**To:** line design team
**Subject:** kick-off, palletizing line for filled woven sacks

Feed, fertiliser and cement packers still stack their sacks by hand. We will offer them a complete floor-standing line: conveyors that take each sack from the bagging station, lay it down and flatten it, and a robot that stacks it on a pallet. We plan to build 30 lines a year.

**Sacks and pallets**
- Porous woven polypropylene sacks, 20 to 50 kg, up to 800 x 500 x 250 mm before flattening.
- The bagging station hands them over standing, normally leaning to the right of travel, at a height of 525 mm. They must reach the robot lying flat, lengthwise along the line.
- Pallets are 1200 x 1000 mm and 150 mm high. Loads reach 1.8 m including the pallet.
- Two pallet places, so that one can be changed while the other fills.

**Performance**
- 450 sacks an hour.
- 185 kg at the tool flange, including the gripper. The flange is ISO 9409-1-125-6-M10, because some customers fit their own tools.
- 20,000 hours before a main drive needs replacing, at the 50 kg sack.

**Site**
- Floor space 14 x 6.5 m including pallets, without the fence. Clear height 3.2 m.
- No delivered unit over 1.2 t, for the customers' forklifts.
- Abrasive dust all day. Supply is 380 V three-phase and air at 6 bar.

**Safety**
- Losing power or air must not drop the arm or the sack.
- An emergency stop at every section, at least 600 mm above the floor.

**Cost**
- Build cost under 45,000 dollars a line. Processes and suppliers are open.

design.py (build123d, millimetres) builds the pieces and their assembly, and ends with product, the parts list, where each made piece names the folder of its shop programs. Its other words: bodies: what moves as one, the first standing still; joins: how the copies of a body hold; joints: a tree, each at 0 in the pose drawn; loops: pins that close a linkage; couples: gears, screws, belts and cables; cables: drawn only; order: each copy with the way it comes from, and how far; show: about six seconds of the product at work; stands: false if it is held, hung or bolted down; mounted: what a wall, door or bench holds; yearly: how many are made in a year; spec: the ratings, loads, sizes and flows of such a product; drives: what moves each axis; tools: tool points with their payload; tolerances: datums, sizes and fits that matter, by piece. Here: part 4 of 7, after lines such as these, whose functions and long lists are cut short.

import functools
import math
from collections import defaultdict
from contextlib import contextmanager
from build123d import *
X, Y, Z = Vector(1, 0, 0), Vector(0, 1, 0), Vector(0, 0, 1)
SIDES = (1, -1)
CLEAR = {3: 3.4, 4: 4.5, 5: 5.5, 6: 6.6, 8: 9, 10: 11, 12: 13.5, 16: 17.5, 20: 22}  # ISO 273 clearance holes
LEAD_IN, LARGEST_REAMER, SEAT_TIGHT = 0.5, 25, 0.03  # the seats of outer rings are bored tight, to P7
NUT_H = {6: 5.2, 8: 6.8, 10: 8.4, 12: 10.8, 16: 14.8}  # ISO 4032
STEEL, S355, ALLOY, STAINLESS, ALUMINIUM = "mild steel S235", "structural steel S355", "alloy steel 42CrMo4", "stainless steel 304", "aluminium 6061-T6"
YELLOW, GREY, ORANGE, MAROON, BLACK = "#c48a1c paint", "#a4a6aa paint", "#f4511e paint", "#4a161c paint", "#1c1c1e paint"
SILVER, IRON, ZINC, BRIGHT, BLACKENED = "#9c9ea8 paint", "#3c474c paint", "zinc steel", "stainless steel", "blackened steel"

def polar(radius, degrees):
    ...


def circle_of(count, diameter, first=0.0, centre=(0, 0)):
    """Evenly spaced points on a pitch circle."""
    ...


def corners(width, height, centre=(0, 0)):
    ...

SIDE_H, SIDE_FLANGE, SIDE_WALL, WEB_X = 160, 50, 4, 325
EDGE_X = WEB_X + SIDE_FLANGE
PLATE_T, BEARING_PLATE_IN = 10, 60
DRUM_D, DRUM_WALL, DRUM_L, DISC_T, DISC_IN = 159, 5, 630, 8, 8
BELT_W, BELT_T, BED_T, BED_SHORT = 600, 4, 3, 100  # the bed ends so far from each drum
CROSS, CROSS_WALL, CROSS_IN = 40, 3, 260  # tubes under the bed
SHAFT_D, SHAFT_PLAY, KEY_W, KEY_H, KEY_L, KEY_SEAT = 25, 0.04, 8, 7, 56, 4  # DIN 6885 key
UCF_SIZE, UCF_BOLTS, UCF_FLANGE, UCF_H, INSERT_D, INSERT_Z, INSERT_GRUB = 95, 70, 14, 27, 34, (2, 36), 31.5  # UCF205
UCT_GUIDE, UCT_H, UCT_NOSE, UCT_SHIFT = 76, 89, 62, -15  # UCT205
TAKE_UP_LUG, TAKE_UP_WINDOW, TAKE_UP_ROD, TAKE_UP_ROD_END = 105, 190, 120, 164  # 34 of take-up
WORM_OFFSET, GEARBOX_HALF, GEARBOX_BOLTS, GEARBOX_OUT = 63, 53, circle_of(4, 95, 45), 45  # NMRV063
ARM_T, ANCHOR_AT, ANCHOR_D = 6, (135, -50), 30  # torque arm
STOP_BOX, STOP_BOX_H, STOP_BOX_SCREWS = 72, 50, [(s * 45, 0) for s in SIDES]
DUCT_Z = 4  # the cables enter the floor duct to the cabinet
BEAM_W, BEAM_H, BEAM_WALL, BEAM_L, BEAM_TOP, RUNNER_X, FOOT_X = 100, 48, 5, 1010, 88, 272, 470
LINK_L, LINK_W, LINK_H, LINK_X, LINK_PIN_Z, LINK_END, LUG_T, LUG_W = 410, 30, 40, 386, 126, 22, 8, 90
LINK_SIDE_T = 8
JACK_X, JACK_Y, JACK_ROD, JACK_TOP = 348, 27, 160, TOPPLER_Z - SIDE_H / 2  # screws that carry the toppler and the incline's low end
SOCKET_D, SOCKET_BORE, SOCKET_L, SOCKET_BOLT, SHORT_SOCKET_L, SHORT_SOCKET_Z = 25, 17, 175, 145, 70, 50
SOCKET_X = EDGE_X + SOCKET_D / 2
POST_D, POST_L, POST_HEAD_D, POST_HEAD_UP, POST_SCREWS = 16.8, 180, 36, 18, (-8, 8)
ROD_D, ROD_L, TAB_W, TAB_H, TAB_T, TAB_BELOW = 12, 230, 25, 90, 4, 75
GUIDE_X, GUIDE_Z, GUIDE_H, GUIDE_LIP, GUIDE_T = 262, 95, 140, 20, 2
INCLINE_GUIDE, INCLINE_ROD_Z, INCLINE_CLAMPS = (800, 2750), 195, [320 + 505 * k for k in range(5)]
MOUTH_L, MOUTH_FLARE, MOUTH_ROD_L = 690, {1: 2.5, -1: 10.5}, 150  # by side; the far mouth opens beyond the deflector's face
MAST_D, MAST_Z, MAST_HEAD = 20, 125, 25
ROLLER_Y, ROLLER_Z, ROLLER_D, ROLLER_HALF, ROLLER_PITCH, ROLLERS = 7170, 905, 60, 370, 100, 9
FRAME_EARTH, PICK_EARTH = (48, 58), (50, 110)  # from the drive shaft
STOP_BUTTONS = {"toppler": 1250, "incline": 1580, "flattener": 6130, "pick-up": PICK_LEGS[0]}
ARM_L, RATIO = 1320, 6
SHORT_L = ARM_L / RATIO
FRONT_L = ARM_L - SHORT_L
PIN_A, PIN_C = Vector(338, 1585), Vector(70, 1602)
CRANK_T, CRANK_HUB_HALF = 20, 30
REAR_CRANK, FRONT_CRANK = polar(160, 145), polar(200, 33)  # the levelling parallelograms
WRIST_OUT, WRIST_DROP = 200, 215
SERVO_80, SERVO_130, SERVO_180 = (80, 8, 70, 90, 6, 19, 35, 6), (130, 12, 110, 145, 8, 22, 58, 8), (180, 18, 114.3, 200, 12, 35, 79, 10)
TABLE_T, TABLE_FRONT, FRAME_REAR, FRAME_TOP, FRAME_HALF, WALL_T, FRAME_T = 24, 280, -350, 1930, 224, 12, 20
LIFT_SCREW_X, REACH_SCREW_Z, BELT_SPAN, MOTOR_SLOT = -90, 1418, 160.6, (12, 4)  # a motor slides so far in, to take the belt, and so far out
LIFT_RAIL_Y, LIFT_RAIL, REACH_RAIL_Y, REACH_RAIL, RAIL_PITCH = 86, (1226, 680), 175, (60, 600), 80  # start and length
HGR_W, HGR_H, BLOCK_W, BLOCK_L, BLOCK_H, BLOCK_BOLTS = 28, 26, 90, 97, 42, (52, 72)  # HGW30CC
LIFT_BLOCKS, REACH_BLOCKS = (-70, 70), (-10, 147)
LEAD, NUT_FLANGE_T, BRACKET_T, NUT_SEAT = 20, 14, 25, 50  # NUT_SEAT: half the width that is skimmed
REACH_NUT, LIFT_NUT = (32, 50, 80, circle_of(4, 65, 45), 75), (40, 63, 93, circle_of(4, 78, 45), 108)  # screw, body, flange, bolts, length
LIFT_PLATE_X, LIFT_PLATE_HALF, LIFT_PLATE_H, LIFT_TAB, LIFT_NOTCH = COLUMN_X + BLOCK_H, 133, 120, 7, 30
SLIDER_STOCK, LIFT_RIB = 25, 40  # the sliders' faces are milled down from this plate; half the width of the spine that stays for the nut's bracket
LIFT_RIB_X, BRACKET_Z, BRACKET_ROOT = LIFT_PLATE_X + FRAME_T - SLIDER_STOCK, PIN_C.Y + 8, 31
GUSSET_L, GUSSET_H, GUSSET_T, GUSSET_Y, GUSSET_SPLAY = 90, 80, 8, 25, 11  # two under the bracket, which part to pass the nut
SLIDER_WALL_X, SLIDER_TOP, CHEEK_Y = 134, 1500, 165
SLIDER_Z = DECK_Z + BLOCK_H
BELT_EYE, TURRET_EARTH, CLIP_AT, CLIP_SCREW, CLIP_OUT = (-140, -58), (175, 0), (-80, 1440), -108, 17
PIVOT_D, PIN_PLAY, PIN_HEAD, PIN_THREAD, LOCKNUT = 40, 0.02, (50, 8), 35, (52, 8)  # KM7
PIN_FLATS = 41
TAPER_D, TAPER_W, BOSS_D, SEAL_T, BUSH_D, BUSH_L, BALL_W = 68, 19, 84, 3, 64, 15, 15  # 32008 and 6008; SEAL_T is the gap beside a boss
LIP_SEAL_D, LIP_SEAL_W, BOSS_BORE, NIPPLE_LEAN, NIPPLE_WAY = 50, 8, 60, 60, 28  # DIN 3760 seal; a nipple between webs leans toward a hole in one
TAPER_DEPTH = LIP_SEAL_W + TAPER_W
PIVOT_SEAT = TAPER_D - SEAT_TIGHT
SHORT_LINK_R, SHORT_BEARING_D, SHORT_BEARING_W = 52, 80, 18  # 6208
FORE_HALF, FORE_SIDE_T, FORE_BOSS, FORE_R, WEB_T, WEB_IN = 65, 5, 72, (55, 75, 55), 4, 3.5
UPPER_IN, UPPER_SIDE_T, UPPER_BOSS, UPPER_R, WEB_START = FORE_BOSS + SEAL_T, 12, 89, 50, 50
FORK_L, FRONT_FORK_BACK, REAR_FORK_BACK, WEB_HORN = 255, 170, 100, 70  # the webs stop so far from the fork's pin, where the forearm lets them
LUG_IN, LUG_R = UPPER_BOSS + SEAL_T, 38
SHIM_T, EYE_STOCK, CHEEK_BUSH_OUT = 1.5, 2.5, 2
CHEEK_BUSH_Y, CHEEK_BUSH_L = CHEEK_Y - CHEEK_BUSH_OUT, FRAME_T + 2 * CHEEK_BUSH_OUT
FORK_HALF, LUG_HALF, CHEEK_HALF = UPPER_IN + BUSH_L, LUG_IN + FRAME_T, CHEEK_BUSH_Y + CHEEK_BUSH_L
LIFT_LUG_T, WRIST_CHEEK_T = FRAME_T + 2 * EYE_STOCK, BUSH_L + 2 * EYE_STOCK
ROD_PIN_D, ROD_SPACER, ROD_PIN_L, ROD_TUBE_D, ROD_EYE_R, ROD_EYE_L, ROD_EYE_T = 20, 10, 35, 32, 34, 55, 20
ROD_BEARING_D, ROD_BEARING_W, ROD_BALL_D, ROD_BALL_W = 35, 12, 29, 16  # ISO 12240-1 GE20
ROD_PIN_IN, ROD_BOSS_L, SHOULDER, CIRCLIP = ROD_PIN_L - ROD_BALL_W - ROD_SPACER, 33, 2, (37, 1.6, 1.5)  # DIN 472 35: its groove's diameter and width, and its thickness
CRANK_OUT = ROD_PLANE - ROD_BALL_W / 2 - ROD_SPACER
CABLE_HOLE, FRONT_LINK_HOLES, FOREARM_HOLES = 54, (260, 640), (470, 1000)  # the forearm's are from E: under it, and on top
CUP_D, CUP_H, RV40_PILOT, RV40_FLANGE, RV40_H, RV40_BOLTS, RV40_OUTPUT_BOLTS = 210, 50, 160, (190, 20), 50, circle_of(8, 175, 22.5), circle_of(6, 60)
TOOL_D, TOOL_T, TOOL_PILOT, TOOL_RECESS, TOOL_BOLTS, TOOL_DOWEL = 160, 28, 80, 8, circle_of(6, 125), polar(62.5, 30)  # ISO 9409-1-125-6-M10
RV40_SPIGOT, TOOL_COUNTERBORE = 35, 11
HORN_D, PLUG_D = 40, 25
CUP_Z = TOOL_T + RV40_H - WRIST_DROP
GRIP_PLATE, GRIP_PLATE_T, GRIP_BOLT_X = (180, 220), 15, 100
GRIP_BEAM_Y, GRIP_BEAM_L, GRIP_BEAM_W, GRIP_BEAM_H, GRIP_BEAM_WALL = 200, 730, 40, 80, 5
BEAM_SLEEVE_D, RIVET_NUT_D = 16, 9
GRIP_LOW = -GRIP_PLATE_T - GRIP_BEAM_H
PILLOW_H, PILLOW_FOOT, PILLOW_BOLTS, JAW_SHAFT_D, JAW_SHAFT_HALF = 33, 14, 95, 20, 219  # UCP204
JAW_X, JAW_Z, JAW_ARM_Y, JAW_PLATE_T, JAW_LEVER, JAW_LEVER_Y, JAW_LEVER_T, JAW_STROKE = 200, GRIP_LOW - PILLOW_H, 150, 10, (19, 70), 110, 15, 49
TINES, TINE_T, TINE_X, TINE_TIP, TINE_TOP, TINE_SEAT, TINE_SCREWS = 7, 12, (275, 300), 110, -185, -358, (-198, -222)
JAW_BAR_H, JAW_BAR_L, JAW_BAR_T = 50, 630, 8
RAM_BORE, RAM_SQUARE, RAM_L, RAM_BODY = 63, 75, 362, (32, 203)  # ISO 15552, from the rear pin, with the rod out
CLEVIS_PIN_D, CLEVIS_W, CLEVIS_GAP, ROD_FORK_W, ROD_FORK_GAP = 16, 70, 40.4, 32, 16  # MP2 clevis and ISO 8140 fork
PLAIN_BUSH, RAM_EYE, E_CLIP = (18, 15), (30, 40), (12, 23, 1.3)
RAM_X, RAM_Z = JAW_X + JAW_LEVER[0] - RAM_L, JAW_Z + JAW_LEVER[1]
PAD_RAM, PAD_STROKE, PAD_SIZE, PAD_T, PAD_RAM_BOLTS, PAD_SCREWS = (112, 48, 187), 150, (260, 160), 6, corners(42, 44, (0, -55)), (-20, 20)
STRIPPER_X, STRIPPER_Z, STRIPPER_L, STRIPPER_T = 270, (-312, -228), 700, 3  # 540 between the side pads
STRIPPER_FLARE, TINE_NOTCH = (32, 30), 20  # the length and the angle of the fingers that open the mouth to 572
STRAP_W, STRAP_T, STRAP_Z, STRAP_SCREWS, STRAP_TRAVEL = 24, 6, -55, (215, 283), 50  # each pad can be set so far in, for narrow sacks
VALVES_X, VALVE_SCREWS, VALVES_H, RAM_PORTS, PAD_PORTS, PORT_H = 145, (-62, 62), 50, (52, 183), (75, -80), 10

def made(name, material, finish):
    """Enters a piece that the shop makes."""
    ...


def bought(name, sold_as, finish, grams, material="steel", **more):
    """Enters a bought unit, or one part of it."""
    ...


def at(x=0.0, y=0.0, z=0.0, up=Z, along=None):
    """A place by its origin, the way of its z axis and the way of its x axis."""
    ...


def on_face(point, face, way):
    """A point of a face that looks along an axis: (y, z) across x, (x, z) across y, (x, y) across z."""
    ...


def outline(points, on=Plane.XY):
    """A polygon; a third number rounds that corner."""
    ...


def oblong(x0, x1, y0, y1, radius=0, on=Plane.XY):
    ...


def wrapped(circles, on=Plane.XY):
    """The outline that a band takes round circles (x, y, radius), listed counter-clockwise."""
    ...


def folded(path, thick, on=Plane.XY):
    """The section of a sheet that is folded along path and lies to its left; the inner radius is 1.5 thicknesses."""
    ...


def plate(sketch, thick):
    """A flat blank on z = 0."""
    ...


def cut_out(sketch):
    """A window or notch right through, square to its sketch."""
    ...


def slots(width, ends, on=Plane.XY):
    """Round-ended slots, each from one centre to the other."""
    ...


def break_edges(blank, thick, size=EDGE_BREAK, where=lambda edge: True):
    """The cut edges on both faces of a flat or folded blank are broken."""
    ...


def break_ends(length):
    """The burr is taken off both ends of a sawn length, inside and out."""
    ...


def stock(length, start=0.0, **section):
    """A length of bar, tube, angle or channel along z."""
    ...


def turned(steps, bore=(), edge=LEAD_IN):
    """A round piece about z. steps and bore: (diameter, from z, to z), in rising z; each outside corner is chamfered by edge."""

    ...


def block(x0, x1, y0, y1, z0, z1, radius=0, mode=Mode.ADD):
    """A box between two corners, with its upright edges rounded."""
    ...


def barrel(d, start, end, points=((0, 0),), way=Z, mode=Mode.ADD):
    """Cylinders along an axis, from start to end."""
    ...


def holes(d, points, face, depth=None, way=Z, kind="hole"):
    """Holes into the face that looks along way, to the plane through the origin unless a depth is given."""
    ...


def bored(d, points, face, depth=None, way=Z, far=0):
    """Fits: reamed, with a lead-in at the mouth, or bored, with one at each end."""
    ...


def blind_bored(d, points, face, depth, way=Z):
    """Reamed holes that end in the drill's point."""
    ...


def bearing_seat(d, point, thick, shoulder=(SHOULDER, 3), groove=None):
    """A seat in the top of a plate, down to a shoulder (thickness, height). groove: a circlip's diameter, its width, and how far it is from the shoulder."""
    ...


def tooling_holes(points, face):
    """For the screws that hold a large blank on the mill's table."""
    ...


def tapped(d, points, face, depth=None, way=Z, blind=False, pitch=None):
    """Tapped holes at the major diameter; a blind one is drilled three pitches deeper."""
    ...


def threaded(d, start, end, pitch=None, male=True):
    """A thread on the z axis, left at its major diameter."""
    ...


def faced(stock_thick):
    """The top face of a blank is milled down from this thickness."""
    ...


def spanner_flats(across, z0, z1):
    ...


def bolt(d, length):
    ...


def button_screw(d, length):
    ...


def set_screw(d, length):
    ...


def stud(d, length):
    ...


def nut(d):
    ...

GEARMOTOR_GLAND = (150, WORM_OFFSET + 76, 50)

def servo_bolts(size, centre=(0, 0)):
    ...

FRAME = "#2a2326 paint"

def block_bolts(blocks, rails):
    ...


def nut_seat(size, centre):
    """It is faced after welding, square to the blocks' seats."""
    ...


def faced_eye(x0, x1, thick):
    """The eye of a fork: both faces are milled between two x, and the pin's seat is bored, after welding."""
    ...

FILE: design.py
@made("Lift lug", STEEL, FRAME)
def make_lift_lug():
    root = LIFT_PLATE_X + FRAME_T - PIN_C.X
    with BuildPart() as p:
        plate(outline([(root, -30), (root + 22, -30), (-25, -LUG_R, 10), (LUG_R, -LUG_R, LUG_R - 1), (LUG_R, LUG_R, LUG_R - 1), (-25, LUG_R, 10), (root + 22, 30), (root, 30)]), LIFT_LUG_T)
        faced_eye(root + 12, LUG_R, LIFT_LUG_T)
    return p.part


@made("Lift nut bracket", STEEL, FRAME)
def make_lift_nut_bracket():
    """It widens with its gussets."""
    rear = LIFT_SCREW_X - NUT_SEAT
    wide = BRACKET_ROOT + (LIFT_RIB_X - rear) * math.tan(math.radians(GUSSET_SPLAY))
    with BuildPart() as p:
        plate(outline([(rear, -wide, 25), (LIFT_RIB_X, -BRACKET_ROOT), (LIFT_RIB_X, BRACKET_ROOT), (rear, wide, 25)]), BRACKET_T)
        nut_seat(LIFT_NUT, (LIFT_SCREW_X, 0))
    return p.part


@made("Lift gusset", STEEL, FRAME)
def make_lift_gusset():
    """Its corner is clipped for the bracket's weld."""
    with BuildPart() as p:
        plate(outline([(0, -6), (0, -GUSSET_H), (10, -GUSSET_H), (GUSSET_L, -10), (GUSSET_L, 0), (6, 0)]), GUSSET_T)
    return p.part


SHOE_X = (REACH_BLOCKS[0] - 52, REACH_BLOCKS[1] + 65)  # its nose meets the front plate before the nut could touch anything


@made("Slider shoe", STEEL, FRAME)
def make_slider_shoe():
    """Its top lies on the blocks; both shoes of the welded slider are faced in one set-up."""
    with BuildPart() as p:
        plate(oblong(*SHOE_X, -BLOCK_W / 2 - 2, BLOCK_W / 2 + 2, 4), FRAME_T)
        faced(SLIDER_STOCK)
        holes(CLEAR[10], block_bolts(REACH_BLOCKS, (0,)), FRAME_T)
    return p.part


@made("Slider cheek", STEEL, FRAME)
def make_slider_cheek():
    """The pin is at the origin; the horn behind it anchors the levelling rod."""
    foot, (hx, hy) = SLIDER_Z + FRAME_T - PIN_A.Y, REAR_CRANK
    with BuildPart() as p:
        plate(outline([(SHOE_X[0] + 8, foot), (SHOE_X[1] - 20, foot), (SLIDER_WALL_X + 40, foot + 90), (35, 50, 40), (hx - 5, hy + 48, 25), (hx - 52, hy - 12, 25), (SHOE_X[0] + 8, -50, 30)]), FRAME_T)
        holes(BUSH_D + 0.2, [(0, 0)], FRAME_T)
        holes(HORN_D + 0.2, [REAR_CRANK], FRAME_T)
        break_edges(p.part, FRAME_T)
    return p.part


@made("Cheek bush", S355, FRAME)
def make_cheek_bush():
    """It stands proud of its cheek, and is faced and bored in the welded slider."""
    return spacer(BUSH_D, PIVOT_D, CHEEK_BUSH_L)


@made("Slider wall", STEEL, FRAME)
def make_slider_wall():
    shoe, inner = SLIDER_Z + FRAME_T, REACH_RAIL_Y - BLOCK_W / 2 - 8
    half = [(inner, REACH_SCREW_Z - 45, 10), (inner, shoe), (CHEEK_Y, shoe), (CHEEK_Y, SLIDER_TOP)]
    with BuildPart() as p:
        plate(outline(half + [(-y, z, *r) for y, z, *r in half[::-1]]), BRACKET_T)
        nut_seat(REACH_NUT, (0, REACH_SCREW_Z))
        tapped(6, [(CLIP_SCREW, CLIP_AT[1])], BRACKET_T, 12, blind=True)
    return p.part


# ---------------------------------------------------------------- Links and pivots
def bearing_boss(half):
    """Each seat takes a cup and its lip seal; the grease goes in between them."""
    inner = half - TAPER_DEPTH
    with BuildPart() as p:
        turned([(BOSS_D, -half, half)], [(PIVOT_SEAT, -half, -inner), (BOSS_BORE, -inner, inner), (PIVOT_SEAT, inner, half)])
        tapped(8, [(0, 0)], BOSS_D / 2, (BOSS_D - BOSS_BORE) / 2 + 1, X, pitch=1)
    return p.part


@made("Forearm boss", S355, ORANGE)
def make_forearm_boss():
    return bearing_boss(FORE_BOSS)


@made("Upper arm boss", S355, ORANGE)
def make_upper_arm_boss():
    return bearing_boss(UPPER_BOSS)


@made("Pin bush", S355, ORANGE)
def make_pin_bush():
    """It is faced and bored in the welded link."""
    return spacer(BUSH_D, PIVOT_D, BUSH_L)


@made("Seal ring", "steel C45", BLACKENED)
def make_seal_ring():
    """The lip seal runs on it, and keeps it and its cone in the boss until the pin is in."""
    length = LIP_SEAL_W + SEAL_T - SHIM_T
    with BuildPart() as p:
        turned([(LIP_SEAL_D, 0, length)], [(PIVOT_D + 0.2, 0, length)], 0.8)
    return p.part


def spacer(outside, bore, length):
    with BuildPart() as p:
        turned([(outside, 0, length)], [(bore, 0, length)])
    return p.part


def cone_spacer(half):
    """Its length sets the tapered bearings' play, so that the locknut clamps the whole stack; its belly keeps it centred until the pin is in.

    It is turned long. The gap between the cones is measured in its own boss, and it is ground to that, for 0 to 0.05 of preload."""
    length = 2 * (half - TAPER_DEPTH)
    with BuildPart() as p:
        turned([(50, 0, 20), (BOSS_BORE - 4, 20, length - 20), (50, length - 20, length)], [(PIVOT_D + 1, 0, length)])
    return p.part


@made("Forearm cone spacer", "steel C45", BLACKENED)
def make_forearm_cone_spacer():
    return cone_spacer(FORE_BOSS)


@made("Upper cone spacer", "steel C45", BLACKENED)
def make_upper_cone_spacer():
    return cone_spacer(UPPER_BOSS)


@made("Slider spacer", "steel C45", BLACKENED)
def make_slider_spacer():
    return spacer(50, PIVOT_D + 0.2, CHEEK_BUSH_Y - SHIM_T - LUG_IN - SHORT_BEARING_W)


@made("Crank spacer", "steel C45", BLACKENED)
def make_crank_spacer():
    return spacer(50, PIVOT_D + 0.2, CRANK_OUT - CRANK_HUB_HALF - FORK_HALF)


@made("Race spacer", "steel C45", BLACKENED)
def make_race_spacer():
    return spacer(50, PIVOT_D + 0.2, 2 * (CRANK_HUB_HALF - BALL_W))


@made("Rod spacer", "steel C45", BLACKENED)
def make_rod_spacer():
    """The pin's head clamps it and the bearing's ball on the boss; its flange stands 0.5 off the eye, and keeps the rod from rolling."""
    flange = ROD_SPACER - (ROD_EYE_T - ROD_BALL_W) / 2 - 0.5
    with BuildPart() as p:
        turned([(48, 0, flange), (25, flange, ROD_SPACER)], [(ROD_PIN_D + 0.2, 0, ROD_SPACER)], 0.3)
    return p.part


def rod_socket(face, thread_l, blind):
    """The rod pin's shoulder enters it, and takes the bending off the thread."""
    depth = ROD_PIN_IN + 2
    blind_bored(ROD_PIN_D, [(0, 0)], face, depth)
    tapped(16, [(0, 0)], face - depth, thread_l, blind=blind)


@made("Rod boss", S355, "#4a4c48 paint")
def make_rod_boss():
    with BuildPart() as p:
        stock(ROD_BOSS_L, type="round", d=HORN_D)
        rod_socket(ROD_BOSS_L, ROD_BOSS_L - ROD_PIN_IN - 2, False)
    return p.part


def pivot_pin(grip):
    """z = 0 is under the head, whose flats take a spanner while the nut is turned; the thread is M35 x 1.5."""
    with BuildPart() as p:
        turned([(PIN_HEAD[0], -PIN_HEAD[1], 0), (PIVOT_D - PIN_PLAY, 0, grip - 5), (PIN_THREAD - 2.4, grip - 5, grip - 1), (PIN_THREAD, grip - 1, grip + 11)], edge=0.8)
        threaded(PIN_THREAD, grip - 1, grip + 11, 1.5)
        spanner_flats(PIN_FLATS, -PIN_HEAD[1], 0)
    return p.part


@made("Fork pin", ALLOY, "steel")
def make_fork_pin():
    return pivot_pin(2 * FORK_HALF)


@made("Crank pin", ALLOY, "steel")
def make_crank_pin():
    return pivot_pin(FORK_HALF + CRANK_OUT + CRANK_HUB_HALF)


@made("Lug pin", ALLOY, "steel")
def make_lug_pin():
    return pivot_pin(2 * LUG_HALF)


@made("Slider pin", ALLOY, "steel")
def make_slider_pin():
    return pivot_pin(2 * CHEEK_HALF)


def upper_side(length, bosses):
    with BuildPart() as p:
        plate(wrapped([(0, 0, UPPER_R), (length, 0, UPPER_R)]), UPPER_SIDE_T)
        holes(BOSS_D + 0.2, [(x, 0) for x in bosses], UPPER_SIDE_T)
        holes(BUSH_D + 0.2, [(length, 0)], UPPER_SIDE_T)
        break_edges(p.part, UPPER_SIDE_T)
    return p.part


def web(start, end, half, cable_holes=(), nipple=None, forked=False):
    """At a fork it runs out in two horns beside the forearm, so that its welds don't end square."""
    gap = FORE_HALF + 1
    edge = [(start, -half), (end, -half)]
    if forked:
        edge[1:] = [(end + WEB_HORN, -half), (end + WEB_HORN, 3 - half), (end, -gap, 10)]
    with BuildPart() as p:
        plate(outline(edge + [(x, -y, *r) for x, y, *r in edge[::-1]]), WEB_T)
        if cable_holes:
            holes(CABLE_HOLE, [(x, 0) for x in cable_holes], WEB_T)
        if nipple is not None:
            holes(NIPPLE_WAY, [(nipple, 0)], WEB_T)
        break_edges(p.part, WEB_T)
    return p.part


def nipple_way(radius):
    """How far along a link a leaning nipple's axis meets the web of a side of this radius."""
    return (radius - WEB_IN - WEB_T / 2) / math.tan(math.radians(NIPPLE_LEAN))


@made("Rear arm side", S355, ORANGE)
def make_rear_arm_side():
    return upper_side(ARM_L, (0, SHORT_L))


@made("Rear arm web", S355, ORANGE)
def make_rear_arm_web():
    """It runs on over the second boss, where the arm is bent most."""
    return web(WEB_START, ARM_L - FORK_L, UPPER_IN, nipple=SHORT_L + nipple_way(UPPER_R), forked=True)


@made("Rear arm back", S355, ORANGE)
def make_rear_arm_back():
    return web(WEB_START, ARM_L - REAR_FORK_BACK, UPPER_IN, forked=True)


@made("Front link side", S355, ORANGE)
def make_front_link_side():
    return upper_side(FRONT_L, (0,))


@made("Front link face", S355, MAROON)
def make_front_link_face():
    return web(WEB_START, FRONT_L - FORK_L, UPPER_IN, FRONT_LINK_HOLES, forked=True)


@made("Front link back", S355, MAROON)
def make_front_link_back():
    return web(WEB_START, FRONT_L - FRONT_FORK_BACK, UPPER_IN, forked=True)


@made("Forearm side", S355, ORANGE)
def make_forearm_side():
    """The origin is the pin E; the tail runs back to the elbow."""
    tail, middle, tip = FORE_R
    with BuildPart() as p:
        plate(wrapped([(-SHORT_L, 0, tail), (0, 0, middle), (FRONT_L, 0, tip), (0, 0, middle)]), FORE_SIDE_T)
        holes(BOSS_D + 0.2, [(x, 0) for x in (-SHORT_L, 0, FRONT_L)], FORE_SIDE_T)
        break_edges(p.part, FORE_SIDE_T)
    return p.part


@made("Forearm top", S355, ORANGE)
def make_forearm_top():
    return web(-2, FRONT_L, FORE_HALF - FORE_SIDE_T, FOREARM_HOLES[1:], nipple_way(FORE_R[1]))


@made("Forearm bottom", S355, ORANGE)
def make_forearm_bottom():
    return web(-2, FRONT_L, FORE_HALF - FORE_SIDE_T, FOREARM_HOLES[:1])


@made("Forearm tail web", S355, ORANGE)
def make_forearm_tail_web():
    return web(-4, SHORT_L, FORE_HALF - FORE_SIDE_T)


@made("Short link", S355, MAROON)
def make_short_link():
    """The shoulders of a pair lie outward, and so keep it in place both ways."""
    with BuildPart() as p:
        plate(wrapped([(0, 0, SHORT_LINK_R), (SHORT_L, 0, SHORT_LINK_R)]), FRAME_T)
        bored(PIVOT_D, [(0, 0)], FRAME_T)
        bearing_seat(SHORT_BEARING_D - SEAT_TIGHT, (SHORT_L, 0), FRAME_T)
        break_edges(p.part, FRAME_T)
    return p.part


@made("Bell crank", S355, "#4a4c48 paint")
def make_bell_crank():
    (fx, fy), (rx, ry) = FRONT_CRANK, REAR_CRANK
    with BuildPart() as p:
        plate(wrapped([(0, 0, 56), (fx, fy, 36), (rx, ry, 36)]), CRANK_T)
        cut_out(outline([(-80, 90, 5), (0, 64, 40), (90, 98, 5)]))
        holes(BOSS_D + 0.2, [(0, 0)], CRANK_T)
        holes(HORN_D + 0.2, [FRONT_CRANK, REAR_CRANK], CRANK_T)
        break_edges(p.part, CRANK_T)
    return p.part


@made("Crank hub", S355, "#4a4c48 paint")
def make_crank_hub():
    """Its two bearings lie on either side of the rods' plane, against a shoulder between them."""
    half, inner = CRANK_HUB_HALF, CRANK_HUB_HALF - BALL_W
    with BuildPart() as p:
        turned([(BOSS_D, -half, half)], [(PIVOT_SEAT, -half, -inner), (TAPER_D - 6, -inner, inner), (PIVOT_SEAT, inner, half)])
    return p.part


@made("Rod eye", S355, ORANGE)
def make_rod_eye():
    """Its tang goes into the tube; its bearing lies between a shoulder and a circlip."""
    r, neck, tang = ROD_EYE_R, ROD_TUBE_D / 2, 6.5
    half = [(-r, -r, r - 1), (r - 8, -r, 22), (ROD_EYE_L, -neck), (ROD_EYE_L, -tang), (ROD_EYE_L + 25, -tang)]
    with BuildPart() as p:
        plate(outline(half + [(x, -y, *radius) for x, y, *radius in half[::-1]]), ROD_EYE_T)
        bearing_seat(ROD_BEARING_D - SEAT_TIGHT, (0, 0), ROD_EYE_T, ((ROD_EYE_T - ROD_BEARING_W) / 2, 1.5), (*CIRCLIP[:2], ROD_BEARING_W))
    return p.part


@made("Levelling rod", S355, ORANGE)
def make_levelling_rod():
    with BuildPart() as p:
        stock(FRONT_L - 2 * ROD_EYE_L, ROD_EYE_L, type="tube", d=ROD_TUBE_D, wall=3)
    return p.part


# ---------------------------------------------------------------- Wrist
WRIST_GREY = "#7d7c82 paint"
GREASE_HOLES = [(0, s * 52) for s in SIDES]


@made("Wrist housing", ALUMINIUM, WRIST_GREY)
def make_wrist_housing():
    """The reducer's H7 seat below, the motor's above, and the grease room between, with its fill and vent holes.

    Both flanges are bedded in liquid gasket"""
    with BuildPart() as p:
        turned([(CUP_D, 0, CUP_H)], [(RV40_PILOT, 0, 15), (124, 15, 32), (SERVO_80[2], 32, CUP_H)], 1)
        tapped(8, RV40_BOLTS, 0, 20, -Z, blind=True)
        tapped(6, servo_bolts(SERVO_80), CUP_H, 11, blind=True)
        tapped(8, GREASE_HOLES, CUP_H, CUP_H - 32)
        tooling_holes(circle_of(4, 192, 45), CUP_H)
    return p.part


@made("Wrist cheek", ALUMINIUM, WRIST_GREY)
def make_wrist_cheek():
    """The wrist pin is at the origin."""
    foot, (hx, hy) = CUP_Z + CUP_H, FRONT_CRANK
    with BuildPart() as p:
        plate(outline([(WRIST_OUT - 47, foot), (WRIST_OUT + 47, foot), (hx + 24, hy + 54, 26), (-50, 30, 42), (-40, -52, 42)]), WRIST_CHEEK_T)
        cut_out(outline([(62, -28, 10), (WRIST_OUT + 5, -58, 14), (hx - 8, 72, 14), (62, 30, 10)]))
        holes(HORN_D + 0.2, [FRONT_CRANK], WRIST_CHEEK_T)
        faced_eye(-50, 50, WRIST_CHEEK_T)
        tooling_holes([(70, -50), (70, 65), (WRIST_OUT + 22, foot + 20), (WRIST_OUT, 30)], WRIST_CHEEK_T)
    return p.part


@made("Wrist horn", ALUMINIUM, WRIST_GREY)
def make_wrist_horn():
    """It passes through both cheeks, and the levelling rod pulls on its end."""
    with BuildPart() as p:
        stock(CRANK_OUT + FORK_HALF, type="round", d=HORN_D)
        rod_socket(CRANK_OUT + FORK_HALF, 24, True)
    return p.part


@made("Tool flange", "steel C45", BLACKENED)
def make_tool_flange():
    with BuildPart() as p:
        turned([(TOOL_D, 0, TOOL_T)], [(TOOL_PILOT, 0, TOOL_RECESS), (RV40_SPIGOT, TOOL_RECESS, TOOL_T)], 1)
        holes(CLEAR[10], RV40_OUTPUT_BOLTS, TOOL_RECESS, TOOL_T - TOOL_RECESS, -Z)
        holes(17.5, RV40_OUTPUT_BOLTS, TOOL_RECESS, TOOL_COUNTERBORE, -Z, "counterbore")
        tapped(10, TOOL_BOLTS, 0, TOOL_T, -Z)
        bored(10, [TOOL_DOWEL], 0, TOOL_T, -Z)
    return p.part


# ---------------------------------------------------------------- Gripper
ANODISED = "#e4e4e6 paint"
TINES_Y = [ROLLER_PITCH * (k - (TINES - 1) / 2) for k in range(TINES)]
RAM_EYE_SCREWS = [(RAM_X, JAW_LEVER_Y + s * 11) for s in SIDES]
PILLOW_BLOCK = "pillow block bearing unit UCP204"
JAW_RAM = "air cylinder ISO 15552, bore 63, stroke 50, with rear clevis MP2, rod fork ISO 8140 and reed switches"
PAD_CYLINDER = "guided air cylinder, bore 32, stroke 150, with reed switches"


@bought("Pillow block", PILLOW_BLOCK, IRON, 560, "cast iron")
def make_pillow_block():
    """The shaft lies along z, and the foot is on the +y side."""
    with BuildPart() as p:
        block(-63, 63, PILLOW_H - PILLOW_FOOT, PILLOW_H, -19, 19)
        barrel(62, -12, 12)
        holes(30.2, [(0, 0)], 19, 38)
        holes(12, [(s * PILLOW_BOLTS / 2, 0) for s in SIDES], PILLOW_H, PILLOW_FOOT, Y)
    return p.part


@bought("Pillow block insert", PILLOW_BLOCK, "steel", 90)
def make_pillow_block_insert():
    with BuildPart() as p:
        barrel(30, -22, 12)
        tapped(6, [(0, -17)], -15, 6, -Y)
        barrel(JAW_SHAFT_D + SHAFT_PLAY, -22, 12, mode=Mode.SUBTRACT)
    return p.part


@bought("Jaw cylinder", JAW_RAM, ANODISED, 1900, "aluminium")
def make_jaw_cylinder():
    """The clevis pin lies along z at the origin; the rod leaves along +x."""
    (rear, front), half = RAM_BODY, RAM_SQUARE / 2
    with BuildPart() as p:
        extrude(oblong(-half, half, -half, half, 8, Plane.YZ.offset(rear)), amount=front - rear, dir=X)
        barrel(45, front, front + 22, way=X)
        barrel(17, half - 2, half + PORT_H, [(x, 0) for x in RAM_PORTS], Y)
        block(-17, rear, -17, 17, -CLEVIS_W / 2, CLEVIS_W / 2, 10)
        block(-18, rear - 10, -18, 18, -CLEVIS_GAP / 2, CLEVIS_GAP / 2, mode=Mode.SUBTRACT)
        holes(CLEVIS_PIN_D, [(0, 0)], CLEVIS_W / 2, CLEVIS_W)
        barrel(RAM_BORE, rear + 40, front - 40, way=X, mode=Mode.SUBTRACT)
        barrel(20.1, front - 41, front + 22, way=X, mode=Mode.SUBTRACT)
    return p.part


@bought("Jaw cylinder rod", JAW_RAM, "chrome", 1050)
def make_jaw_cylinder_rod():
    piston, half = RAM_BODY[1] - 40.5, ROD_FORK_W / 2
    with BuildPart() as p:
        barrel(RAM_BORE - 0.1, piston - 40, piston, way=X)
        barrel(20, piston, RAM_L - 60, way=X)
        block(RAM_L - 64, RAM_L + 19, -half, half, -half, half, 5)
        block(RAM_L - 32, RAM_L + 20, -half, half, -ROD_FORK_GAP / 2, ROD_FORK_GAP / 2, mode=Mode.SUBTRACT)
        holes(CLEVIS_PIN_D, [(RAM_L, 0)], half, ROD_FORK_W)
    return p.part

def clevis_pin(grip):
    """z = 0 is under the head; an E-clip goes into the groove beyond the grip."""
    d, groove = CLEVIS_PIN_D - 0.04, (grip + 0.2, grip + 0.25 + E_CLIP[2])
    with BuildPart() as p:
        turned([(22, -4, 0), (d, 0, groove[0]), (E_CLIP[0], *groove), (d, groove[1], grip + 5)], edge=0.2)
    return p.part


@bought("Clevis pin", "hardened clevis pin 16 x 70 with a head and a groove for an E-clip", "steel", 128)
def make_clevis_pin():
    return clevis_pin(CLEVIS_W)


@bought("Rod fork pin", "hardened clevis pin 16 x 32 with a head and a groove for an E-clip", "steel", 68)
def make_rod_fork_pin():
    return clevis_pin(ROD_FORK_W)


@bought("Plain bush", "PTFE-lined wrapped bush ISO 3547, 16 x 18 x 15", "#8a7a60 plastic", 6, "phosphor bronze")
def make_plain_bush():
    with BuildPart() as p:
        turned([(PLAIN_BUSH[0], 0, PLAIN_BUSH[1])], [(CLEVIS_PIN_D + 0.02, 0, PLAIN_BUSH[1])], 0.2)
    return p.part


PAD_RODS = [(s * 40, 0) for s in SIDES]


@bought("Pad cylinder", PAD_CYLINDER, ANODISED, 2100, "aluminium")
def make_pad_cylinder():
    w, d, h = PAD_RAM
    with BuildPart() as p:
        block(-w / 2, w / 2, -d / 2, d / 2, GRIP_LOW, GRIP_LOW + h, 3)
        barrel(12, w / 2 - 1, w / 2 + PORT_H, [(0, z) for z in PAD_PORTS], X)
        holes(20.1, PAD_RODS, GRIP_LOW + h, h)
        barrel(32, GRIP_LOW + 10, GRIP_LOW + h - 10, mode=Mode.SUBTRACT)
        barrel(16.1, GRIP_LOW, GRIP_LOW + 11, mode=Mode.SUBTRACT)
        holes(CLEAR[6], PAD_RAM_BOLTS, d / 2, d, Y)
    return p.part


@bought("Pad cylinder slide", PAD_CYLINDER, "chrome", 1600)
def make_pad_cylinder_slide():
    w, d, h = PAD_RAM
    with BuildPart() as p:
        block(-w / 2, w / 2, -d / 2 + 2, d / 2 - 2, GRIP_LOW - 13, GRIP_LOW - 1, 3)
        barrel(20, GRIP_LOW - 1, GRIP_LOW + h, PAD_RODS)
        barrel(16, GRIP_LOW - 1, GRIP_LOW + h - 12)
        barrel(31.9, GRIP_LOW + h - 26, GRIP_LOW + h - 10.5)
        tapped(8, [(x, 0) for x in PAD_SCREWS], GRIP_LOW - 13, 12, -Z)
    return p.part


@bought("Valve manifold", "manifold with two 5/2 double-solenoid valves, 24 V 2 W, pilot check valves, twin outlets, sensor inputs and a pressure switch", "#c9cacc paint", 700, "aluminium")
def make_valve_manifold():
    with BuildPart() as p:
        block(-25, 25, -70, 70, 0, 22, 3)
        for s in SIDES:
            block(s * 2, s * 22, -52, 52, 22, VALVES_H)
        holes(CLEAR[6], [(0, y) for y in VALVE_SCREWS], 22)
    return p.part


@bought("Rivet nut", "steel rivet nut M6, small head", ZINC, 3.6)
def make_rivet_nut():
    with BuildPart() as p:
        barrel(RIVET_NUT_D, -15, 0)
        holes(7, [(0, 0)], 0, 6)
        tapped(6, [(0, 0)], -6, 9)
    return p.part


def both_halves(points):
    return points + [(-x, -y) for x, y in points]


@made("Gripper plate", ALUMINIUM, "aluminium")
def make_gripper_plate():
    w, l = GRIP_PLATE
    half = [(GRIP_BOLT_X + 22, -l, 8), (w, -90, 20), (w, 90, 20), (GRIP_BOLT_X + 22, l, 8)]
    with BuildPart() as p:
        plate(outline(half + [(-x, -y, r) for x, y, r in half]), GRIP_PLATE_T)
        for s in SIDES:
            cut_out(oblong(*sorted((-112 * s, 70 * s)), *sorted((95 * s, 165 * s)), 12))
        bored(PLUG_D, [(0, 0)], GRIP_PLATE_T)
        holes(CLEAR[10], TOOL_BOLTS + corners(2 * GRIP_BOLT_X, 2 * GRIP_BEAM_Y), GRIP_PLATE_T)
        holes(CLEAR[8], both_halves(RAM_EYE_SCREWS), GRIP_PLATE_T)
        bored(10, [TOOL_DOWEL], GRIP_PLATE_T)
        tapped(6, [(VALVES_X, y) for y in VALVE_SCREWS], GRIP_PLATE_T)
        break_edges(p.part, GRIP_PLATE_T)
    return p.part


PILLOW_X = [s * JAW_X + u * PILLOW_BOLTS / 2 for s in SIDES for u in SIDES]
BEAM_BOLTS_X = PILLOW_X + [GRIP_BOLT_X, -GRIP_BOLT_X]
BEAM_NUTS = PAD_RAM_BOLTS + [(s * x, STRAP_Z) for s in SIDES for x in STRAP_SCREWS]


@made("Centring plug", ALUMINIUM, "aluminium")
def make_centring_plug():
    """It is pressed into the gripper's plate, and enters the tool flange's pilot."""
    with BuildPart() as p:
        turned([(PLUG_D + 0.04, 1 - GRIP_PLATE_T, 0), (TOOL_PILOT - 0.04, 0, TOOL_RECESS - 1)], edge=0.8)
    return p.part


@made("Beam sleeve", STEEL, ZINC)
def make_beam_sleeve():
    """It stands on the beam's lower wall, so that its bolt doesn't crush the box."""
    with BuildPart() as p:
        stock(GRIP_BEAM_H - GRIP_BEAM_WALL, type="tube", d=BEAM_SLEEVE_D, wall=2.5)
    return p.part


@made("Gripper beam", ALUMINIUM, ANODISED)
def make_gripper_beam():
    """Along z; +x is its outer face, and y is upright."""
    middle = GRIP_LOW + GRIP_BEAM_H / 2
    with BuildPart() as p:
        stock(GRIP_BEAM_L, -GRIP_BEAM_L / 2, type="box", w=GRIP_BEAM_W, h=GRIP_BEAM_H, wall=GRIP_BEAM_WALL, r=GRIP_BEAM_WALL + 1)
        holes(BEAM_SLEEVE_D + 0.5, [(0, z) for z in BEAM_BOLTS_X], GRIP_BEAM_H / 2, GRIP_BEAM_WALL, Y)
        holes(CLEAR[10], [(0, z) for z in BEAM_BOLTS_X], -GRIP_BEAM_H / 2, GRIP_BEAM_WALL, -Y)
        holes(RIVET_NUT_D, [(z - middle, x) for x, z in BEAM_NUTS], GRIP_BEAM_W / 2, GRIP_BEAM_WALL, X)
        break_ends(p.part)
    return p.part


@made("Cylinder eye", STEEL, ZINC)
def make_cylinder_eye():
    """It hangs from the gripper's plate; the pin lies along y through the origin."""
    top, half = -GRIP_PLATE_T - RAM_Z, RAM_EYE[1] / 2
    with BuildPart() as p:
        stock(top + 17, -17, type="rect", w=RAM_EYE[0], h=RAM_EYE[1])
        bored(PLAIN_BUSH[0], [(0, 0)], half, RAM_EYE[1], Y)
        tapped(8, [(0, y - JAW_LEVER_Y) for _, y in RAM_EYE_SCREWS], top, 18, blind=True)
    return p.part


@made("Jaw shaft", S355, "steel")
def make_jaw_shaft():
    with BuildPart() as p:
        stock(2 * JAW_SHAFT_HALF, -JAW_SHAFT_HALF, type="round", d=JAW_SHAFT_D)
    return p.part


@made("Jaw arm", STEEL, SILVER)
def make_jaw_arm():
    bar, top = TINE_X[1] - JAW_X, TINE_TOP - JAW_Z
    with BuildPart() as p:
        plate(outline([(-22, -14, 14), (bar - 18, top - JAW_BAR_H + 4), (bar, top - JAW_BAR_H + 4), (bar, top + 4), (12, 26, 16), (-22, 18, 14)]), JAW_PLATE_T)
        holes(JAW_SHAFT_D + 0.3, [(0, 0)], JAW_PLATE_T)
    return p.part


@made("Jaw lever", STEEL, SILVER)
def make_jaw_lever():
    with BuildPart() as p:
        plate(wrapped([(0, 0, 21), (*JAW_LEVER, 18)]), JAW_LEVER_T)
        holes(JAW_SHAFT_D + 0.3, [(0, 0)], JAW_LEVER_T)
        bored(PLAIN_BUSH[0], [JAW_LEVER], JAW_LEVER_T)
    return p.part


@made("Jaw bar", STEEL, SILVER)
def make_jaw_bar():
    with BuildPart() as p:
        plate(oblong(-JAW_BAR_L / 2, JAW_BAR_L / 2, TINE_TOP - JAW_BAR_H, TINE_TOP, 4), JAW_BAR_T)
        holes(CLEAR[6], [(y, z) for y in TINES_Y for z in TINE_SCREWS], JAW_BAR_T)
        break_edges(p.part, JAW_BAR_T)
    return p.part


@made("Tine", ALUMINIUM, "aluminium")
def make_tine():
    inner, outer = TINE_X
    with BuildPart() as p:
        plate(outline([(inner, TINE_TOP, 3), (inner, TINE_SEAT, 22), (TINE_TIP, TINE_SEAT, 4), (TINE_TIP, TINE_SEAT - 10, 4), (outer, TINE_SEAT - 27, 50), (outer, TINE_TOP)]), TINE_T)
        tapped(6, [(z, TINE_T / 2) for z in TINE_SCREWS], outer, 15, X, blind=True)
    return p.part


@made("Top pad", ALUMINIUM, "aluminium")
def make_top_pad():
    w, l = PAD_SIZE
    with BuildPart() as p:
        plate(oblong(-w / 2, w / 2, -l / 2, l / 2, 25), PAD_T)
        slots(24, [((s * x, -45), (s * x, 45)) for s in SIDES for x in (62, 102)])
        holes(CLEAR[8], [(x, 0) for x in PAD_SCREWS], PAD_T)
    return p.part


@made("Side pad", STAINLESS, BRIGHT)
def make_side_pad():
    """Its lower edge flares out in fingers between the tines, which lead a sack in."""
    knee, top = STRIPPER_Z
    down, out = polar(*STRIPPER_FLARE)
    with BuildPart() as p:
        extrude(folded([(STRIPPER_X, top), (STRIPPER_X, knee), (STRIPPER_X + out, knee - down)], STRIPPER_T, Plane.XZ), amount=STRIPPER_L / 2, both=True)
        slots(TINE_NOTCH, [((y, knee - 2 * down), (y, knee + 6)) for y in TINES_Y], Plane.YZ)
        slots(30, [((y + ROLLER_PITCH / 2, knee + 32), (y + ROLLER_PITCH / 2, top - 32)) for y in TINES_Y[:-1]], Plane.YZ)
        break_edges(p.part, STRIPPER_T)
    return p.part


@made("Side pad strap", STAINLESS, BRIGHT)
def make_side_pad_strap():
    """It stands behind the pad, out of the sack's way; its slots set the width."""
    back, low, high = STRIPPER_X + STRIPPER_T, STRAP_Z - 14, STRAP_Z + 14
    start, end, foot = STRAP_SCREWS[0] - 12, STRAP_SCREWS[1] + STRAP_TRAVEL + 12, STRIPPER_Z[0] + 20
    with BuildPart() as p:
        plate(outline([(start, low, 5), (back, low, 20), (back, foot), (back + STRAP_W, foot, 10), (back + STRAP_W, low, 20), (end, low, 5), (end, high, 5), (start, high, 5)]), STRAP_T)
        slots(CLEAR[6], [((x, STRAP_Z), (x + STRAP_TRAVEL, STRAP_Z)) for x in STRAP_SCREWS])
    return p.part


# ---------------------------------------------------------------- Layout helpers
PLACES, BODIES = defaultdict(list), defaultdict(list, frame=[])
JOINS, JOINTS, LOOPS, COUPLES, DRIVES, CABLES, MOUNTED, ORDER, TOOLS = ([] for _ in range(9))


class Bench:
    """Sets copies down in one frame of reference and on one body, in the order of assembly."""

    def __init__(self, frame=Location(), body="frame", steps=ORDER):
        self.frame, self.body, self.steps = frame, body, steps

    def on(self, place=Location(), body=None):
        return Bench(self.frame * place, body or self.body, self.steps)

    def point(self, *xyz):
        return [round(v, 4) for v in (self.frame * Pos(*xyz)).position]

    def way(self, vector):
        return [round(v, 6) for v in (self.frame * Pos(vector)).position - self.frame.position]

    def copy(self, name, place=Location(), body=None, **joins):
        """One copy, and its joins (weld, press, clamp) to copies that are there."""
        PLACES[name].append(self.frame * place)
        copy = f"{name}-{len(PLACES[name])}"
        BODIES[body or self.body].append(copy)
        JOINS.extend([copy, other, how] for how, others in joins.items() for other in ([others] if isinstance(others, str) else others))
        return copy

    def step(self, copies, way=Z, travel=200):
        """way: where they come from; or a list of moves outward; or how a belt is put on in place."""
        if isinstance(way, str):
            self.steps.append({"put": copies, "in_place": way})
        elif isinstance(way, list):
            self.steps.append({"put": copies, "path": [self.way(move) for move in way]})
        else:
            self.steps.append({"put": copies, "from": self.way(way), "travel": travel})

    def put(self, name, place=Location(), way=Z, travel=200, body=None, **joins):
        copy = self.copy(name, place, body, **joins)
        self.step([copy], way, travel)
        return copy

    def unit(self, names, place, bodies, way=Z, travel=200):
        """The fixed and the moving part of a bought unit."""
        copies = [self.copy(name, place, body) for name, body in zip(names, bodies)]
        self.step(copies, way, travel)
        return copies

    def fasten(self, name, points, face, way=Z, body=None, travel=None, then=()):
        """Screws or nuts on the face that looks along way; then: the rest of the way out of a narrow place."""
        copies = [self.copy(name, at(*on_face(p, face, way), up=way), body) for p in points]
        length = name.rpartition("x")[2]
        travel = travel or (int(length) + 5 if length.isdigit() else 60)
        self.step(copies, [way * travel, *then] if then else way, travel)
        return copies

    @contextmanager
    def aside(self, name, way=Z, travel=400):
        """What is built aside, and then goes in as one."""
        group = Bench(self.frame, self.body, [])
        yield group
        self.steps.append({"group": name, "steps": group.steps})
        self.step(["@" + name], way, travel)

    def joint(self, name, kind, on, moves, point, axis, **more):
        JOINTS.append({"name": name, "type": kind, "on": on, "moves": moves, "at": self.point(*point), "axis": self.way(axis), **more})

    def lead(self, *points, body=None):
        """Points of a cable, each (x, y, z, direction)."""
        return [[body or self.body, self.point(*p[:3]), self.way(p[3].normalized())] for p in points]


def cable(d, finish, through):
    CABLES.append({"d": d, "finish": finish, "through": through})


# ---------------------------------------------------------------- Layout of the feed line
# A belt conveyor is laid out about its drive drum: the belt runs toward -y to the tail drum, and the gearmotor is on +x.
EARTH_WIRE = "#8fb52a plastic"


def weld_belt_frame(b, span, side_name, bed_name, tubes_at):
    """Gives the side, the drive cheek and the tail cheek of each side of the frame."""
    bed_z = DRUM_D / 2 - 0.5 - BED_T
    sides = {1: b.put(side_name, at(WEB_X, 0, 0, -Y, -Z))}
    tubes = [b.put("Cross tube", at(0, -y, bed_z - CROSS / 2, X), weld=sides[1]) for y in tubes_at]
    sides[-1] = b.put(side_name, at(-WEB_X, 0, 0, -Y, Z), -X, weld=tubes)
    b.put(bed_name, at(z=bed_z), weld=tubes)
    frame = {}
    for s in SIDES:
        drive = b.put("Drum cheek", at(s * WEB_X, 0, 0, X * s, -Y), X * s, weld=sides[s])
        tail = b.put("Drum cheek", at(s * WEB_X, -span, 0, X * s, Y), X * s, weld=sides[s])
        b.put("Bearing plate", at(s * (EDGE_X - PLATE_T), 0, 0, X * s, -Y), X * s, weld=drive)
        window = b.put("Take-up plate", at(s * (EDGE_X - PLATE_T), -span, 0, X * s, Y), X * s, weld=tail)
        b.put("Take-up lug", at(s * (EDGE_X - PLATE_T / 2), TAKE_UP_LUG - span, 0, Y), X * s, weld=window)
        frame[s] = sides[s], drive, tail
    b.put("Torque anchor", at(WEB_X + SIDE_WALL, -ANCHOR_AT[0], ANCHOR_AT[1], X), X, weld=frame[1][1])
    return frame


def weld_drum(b, body, shaft_name, tube_name, disc_name, length):
    """Shaft, discs and tube about the x axis, with the keyseat up. Gives the shaft and the tube."""
    shaft = b.put(shaft_name, at(up=X), body=body)
    discs = [b.put(disc_name, at(s * (length / 2 - DISC_IN - DISC_T), 0, 0, X * s), X * s, 300, body, weld=shaft) for s in SIDES]
    return shaft, b.put(tube_name, at(up=X), -X, length + 200, body, weld=discs)


def fit_flange_bearings(b, body, edge):
    for s in SIDES:
        b.unit(("Flange bearing", "Flange bearing insert"), at(s * edge, 0, 0, X * s, Y * s), (None, body), X * s)
        b.fasten(bolt(10, 25), corners(UCF_BOLTS, UCF_BOLTS), s * (edge + UCF_FLANGE), X * s)
        b.fasten(set_screw(6, 6), [(s * (edge + INSERT_GRUB), 0)], SHAFT_D / 2 + 6, body=body)


def fit_key(b, body, x, shaft):
    b.put("Key", at(x, 0, SHAFT_D / 2 - KEY_SEAT, X), travel=20, body=body, press=shaft)


def fit_belt(b, name, span, edge, belt_name, lead, prefix="", drum_l=DRUM_L, dip=0):
    """Drums, bearings, belt and gearmotor of a welded frame."""
    drive, tail = f"{name} drive drum", f"{name} tail drum"
    piece = lambda word: (prefix + word).capitalize()
    with b.aside(drive, Y, 250) as g:
        shaft, drive_tube = weld_drum(g, drive, piece("drive shaft"), piece("drum tube"), piece("drum disc"), drum_l)
    fit_flange_bearings(b, drive, edge)
    earth_y, earth_z = -FRAME_EARTH[0], FRAME_EARTH[1]
    b.fasten("Earth screw", [(earth_y, earth_z)], edge, X, travel=20)
    rod_x = edge - PLATE_T / 2
    with b.on(Pos(0, -span, 0)).aside(tail, -Y, 300) as g:
        _, tail_tube = weld_drum(g, tail, piece("tail shaft"), piece("drum tube"), piece("drum disc"), drum_l)
        for s in SIDES:
            g.unit(("Take-up bearing", "Take-up bearing insert"), at(s * rod_x, 0, 0, X * s, Y), (None, tail), X * s)
            g.fasten(set_screw(6, 6), [(s * (rod_x + INSERT_GRUB + UCT_SHIFT), 0)], s * (SHAFT_D / 2 + 6), Z * s, tail)
        g.fasten(stud(16, TAKE_UP_ROD), [(s * rod_x, 0) for s in SIDES], TAKE_UP_ROD_END, Y)
        g.step([g.copy(nut(16), at(s * rod_x, TAKE_UP_LUG - NUT_H[16], 0, Y)) for s in SIDES], Y, 80)
    belt = b.put(belt_name, at(up=-X, along=-Y), "wound")
    for s in SIDES:
        b.put(nut(16), at(s * rod_x, TAKE_UP_LUG + PLATE_T - span, 0, Y), [Y * (TAKE_UP_ROD_END - TAKE_UP_LUG - PLATE_T + 2), X * s * 100])
    arm_x = edge + GEARBOX_OUT
    fit_key(b, drive, arm_x + ARM_T + GEARBOX_HALF, shaft)
    dipped = b.on(Rot(dip, 0, 0))
    with dipped.aside(f"{name} gearmotor", X, 200) as g:
        gearbox = at(arm_x + ARM_T + GEARBOX_HALF, 0, 0, -X, -Y)
        motor = [g.copy("Gearmotor", gearbox), b.copy("Gearmotor output", gearbox, drive)]
        g.step(motor)
        g.put("Torque arm", at(arm_x + ARM_T, 0, 0, -X, -Y), -X)
        g.fasten(bolt(8, 20), GEARBOX_BOLTS, arm_x, -X)
    dipped.fasten(bolt(12, 25), [(-ANCHOR_AT[0], ANCHOR_AT[1])], arm_x + ARM_T, X)
    b.joint(f"{name} belt", "hinge", "frame", drive, (0, 0, 0), Vector(b.way(-X)).X * X)
    b.joint(f"{name} tail", "hinge", "frame", tail, (0, -span, 0), Vector(b.way(-X)).X * X)
    COUPLES.append({"follows": f"{name} tail", "drive": f"{name} belt", "between": [tail_tube, drive_tube], "belt": belt})
    DRIVES.append({"joint": f"{name} belt", "by": motor, "rated": 72, "peak": 130, "speed": 336})
    motor_lead(dipped.on(gearbox), *lead)
    cable(4, EARTH_WIRE, b.lead((edge + 6, earth_y, earth_z, X), (edge + 20, -110, 115, Z - Y)) + dipped.on(gearbox).lead((*GEARMOTOR_GLAND, -Z)))


def motor_lead(b, finish, s, *down):
    """From a gearmotor's inner (s = 1) or outer gland, down beside the motor, and by points of the line to the floor duct."""
    x, y, z = GEARMOTOR_GLAND
    beside = s * (z + 34)
    behind = b.lead((x, y, s * z, Z * s), (x + 55, y - 35, beside, X - Y), (x + 90, WORM_OFFSET, beside, -Y), (x + 90, -30, beside, -Y))
    cable(8, finish, behind + Bench().lead(*[(*p, -Z)[:4] for p in down]))


def fit_feet(b, points, low, high=None):
    """Levelling feet, with a nut under the face at low and, on a plain hole, one on the face at high."""
    for x, y in points:
        with b.aside(f"foot {len(MOUNTED) + 1}", -Z, 160) as g:
            MOUNTED.append(g.put("Levelling foot", Pos(x, y, 0)))
            g.fasten(nut(16), [(x, y)], low - NUT_H[16], travel=140)
    if high:
        b.fasten(nut(16), points, high, travel=80)


def fit_jacks(b, name, beam_y):
    """Two height screws in a base beam. They carry the frame, and its lift links only keep it in place."""
    jacks = [(s * JACK_X, beam_y + JACK_Y) for s in SIDES]
    with b.aside(f"{name} height screws", travel=100) as g:
        g.fasten(stud(16, JACK_ROD), jacks, JACK_TOP)
        g.fasten(nut(16), jacks, BEAM_TOP, travel=140)
    b.fasten(nut(16), jacks, BEAM_TOP - BEAM_WALL, -Z)


def stop_button_place(name, s=-1):
    return at(s * EDGE_X, STOP_BUTTONS[name], 0, X * s, Y * s)


def weld_stop_button_plate(b, name, side, s=-1):
    b.put("Stop button plate", stop_button_place(name, s) * Pos(0, 0, -PLATE_T), X * s, weld=side)


def fit_stop_button(box):
    """box: the seat of the button, with y up."""
    box.put("Stop button")
    box.fasten(button_screw(6, 12), STOP_BOX_SCREWS, 4)
    below = (0, -SIDE_H + 10, STOP_BOX_H, -Y)
    cable(6, "yellow rubber", box.lead((0, -STOP_BOX / 2 - 16, STOP_BOX_H / 2, -Y), below) + Bench().lead((*box.point(*below[:3])[:2], DUCT_Z, -Z)))


def weld_base(b, beams_y, runner_name, lugs_y):
    first = b.put("Base beam", at(0, beams_y[0], BEAM_TOP, X, -Y))
    runners = [b.put(runner_name, at(s * RUNNER_X, beams_y[0], BEAM_TOP, Y), weld=first) for s in SIDES]
    beams = dict(zip(beams_y, (first, b.put("Base beam", at(0, beams_y[1], BEAM_TOP, X, -Y), weld=runners))))
    for y in lugs_y:
        for s in SIDES:
            for x in (LINK_X - LUG_T, LINK_X + LINK_W):
                b.put("Link lug", at(s * x, y, BEAM_TOP, X * s, Y * s), weld=beams[y])
    return beams


def fit_lift_links(b, base_y, hanger):
    """A pair of links from the lugs at base_y up to the hangers at (y, z)."""
    run = Vector(0, hanger[0] - base_y, hanger[1] - LINK_PIN_Z).normalized()
    for s in SIDES:
        offset = (LINK_W - LINK_SIDE_T) / 2
        with b.on(at(s * (LINK_X + LINK_W / 2), base_y, LINK_PIN_Z, run, X)).aside(f"lift link {len(PLACES['Lift link block']) // 3 + 1}", -Y, 200) as g:
            first = g.put("Lift link side", Pos(-offset, 0, 0))
            blocks = [g.put("Lift link block", Pos(0, 0, z), X, weld=first) for z in (0, LINK_L / 2, LINK_L)]
            g.put("Lift link side", Pos(offset, 0, 0), X, weld=blocks)
        b.fasten(bolt(16, 65), [(base_y, LINK_PIN_Z)], s * (LINK_X - LUG_T), -X * s)
        b.fasten(nut(16), [(base_y, LINK_PIN_Z)], s * (LINK_X + LINK_W + LUG_T), X * s, travel=20)


def weld_socket(b, s, y, to, name="Socket", z=-SIDE_H / 2):
    tube = b.put(name, at(s * SOCKET_X, y, z, Z, X * s), X * s, weld=to)
    bolt_z = SOCKET_BOLT if name == "Socket" else SHORT_SOCKET_L / 2
    b.put("Weld nut M8", at(s * (EDGE_X + SOCKET_D), y, z + bolt_z, X * s), X * s, weld=tube)


def weld_mouth(b, s, sheet, y, rod_z):
    """The flared start of an incline guide, with the rod of the clamp at y."""
    (cos, sin), joint = polar(1, MOUTH_FLARE[s]), Vector(s * GUIDE_X, INCLINE_GUIDE[0], GUIDE_Z + GUIDE_H)
    upstream, out = Vector(s * sin, -cos), Vector(s * cos, sin)
    mouth = b.put("Guide mouth", at(*(joint + upstream * MOUTH_L * (s < 0)), upstream * s, -Z), weld=sheet)
    root = Vector(s * (GUIDE_X + ((joint.Y - y) * sin + GUIDE_T + TAB_T) / cos), y, rod_z)
    tab = b.put("Guide tab", at(*(root - out * TAB_T), out, Z.cross(out)), out, weld=mouth)
    if s > 0:
        b.put("Guide rod", at(*(root + X * ROD_D / 2 * sin / cos), X), X, weld=tab)
    else:
        b.put("Mouth rod", at(*root, -X, -Z), -X, weld=tab)


def fit_guide(b, name, s, ends, rod_z, clamps, mast=None):
    """A guide on the side s; clamps: (y, height of the socket's screw). A clamp ahead of its start carries a mouth."""
    for y, screw_z in clamps:
        b.put("Rod post", Pos(s * SOCKET_X, y, rod_z), travel=220)
        b.fasten(bolt(8, 20), [(y, screw_z)], s * (SOCKET_X + POST_D / 2 + 20), X * s)
    back = GUIDE_X + GUIDE_T
    with b.aside(f"{name} {'near' if s > 0 else 'far'}".lower(), [-X * s * 160, Z * 400]) as g:
        sheet = g.put(name, at(s * GUIDE_X, ends[s > 0], GUIDE_Z + GUIDE_H, -Y * s, -Z))
        for y, _ in clamps:
            if y < ends[0]:
                weld_mouth(g, s, sheet, y, rod_z)
            else:
                tab = g.put("Guide tab", at(s * back, y, rod_z, X * s, Y * s), X * s, weld=sheet)
                g.put("Guide rod", at(s * (back + TAB_T), y, rod_z, X * s), X * s, weld=tab)
        if mast:
            mast_name, mast_y, mast_l, overhang, dip = mast
            mast_x, rod_way = s * (GUIDE_X + GUIDE_LIP + MAST_D / 2), X * s if dip == 90 else Y
            g.put(mast_name, at(mast_x, mast_y, MAST_Z, Z, rod_way), X * s, weld=sheet)
    b.fasten(bolt(6, 20), [(s * SOCKET_X + x, y) for y, _ in clamps for x in POST_SCREWS], rod_z + ROD_D / 2 + 20)
    if mast:
        eye_z, (level, down) = MAST_Z + mast_l - MAST_HEAD, polar(1, dip)
        eye = b.on(at(*(Vector(mast_x, mast_y, eye_z) - rod_way * overhang), rod_way, Vector(s * level, 0, down).cross(rod_way)))
        rod = eye.put("Guide rod", way=-Z, travel=250)
        b.fasten(bolt(8, 25), [(mast_x, mast_y)], eye_z + ROD_D / 2 + 25)
        eye.put("Photo-eye", way=-Z, travel=60, clamp=rod)
        drop = [(mast_x + s * 22, mast_y + 30, eye_z - 50, -Z), (s * (EDGE_X + 20), mast_y + 30, GUIDE_Z + 25, X * s - Z), (s * (EDGE_X + 60), mast_y + 30, -SIDE_H, -Z)]
        duct = Bench().lead((*b.point(*drop[-1][:3])[:2], DUCT_Z, -Z))
        cable(5, "grey rubber", eye.lead((0, 22, -18, Y), (25, 42, 30, Z)) + b.lead(*drop) + duct)
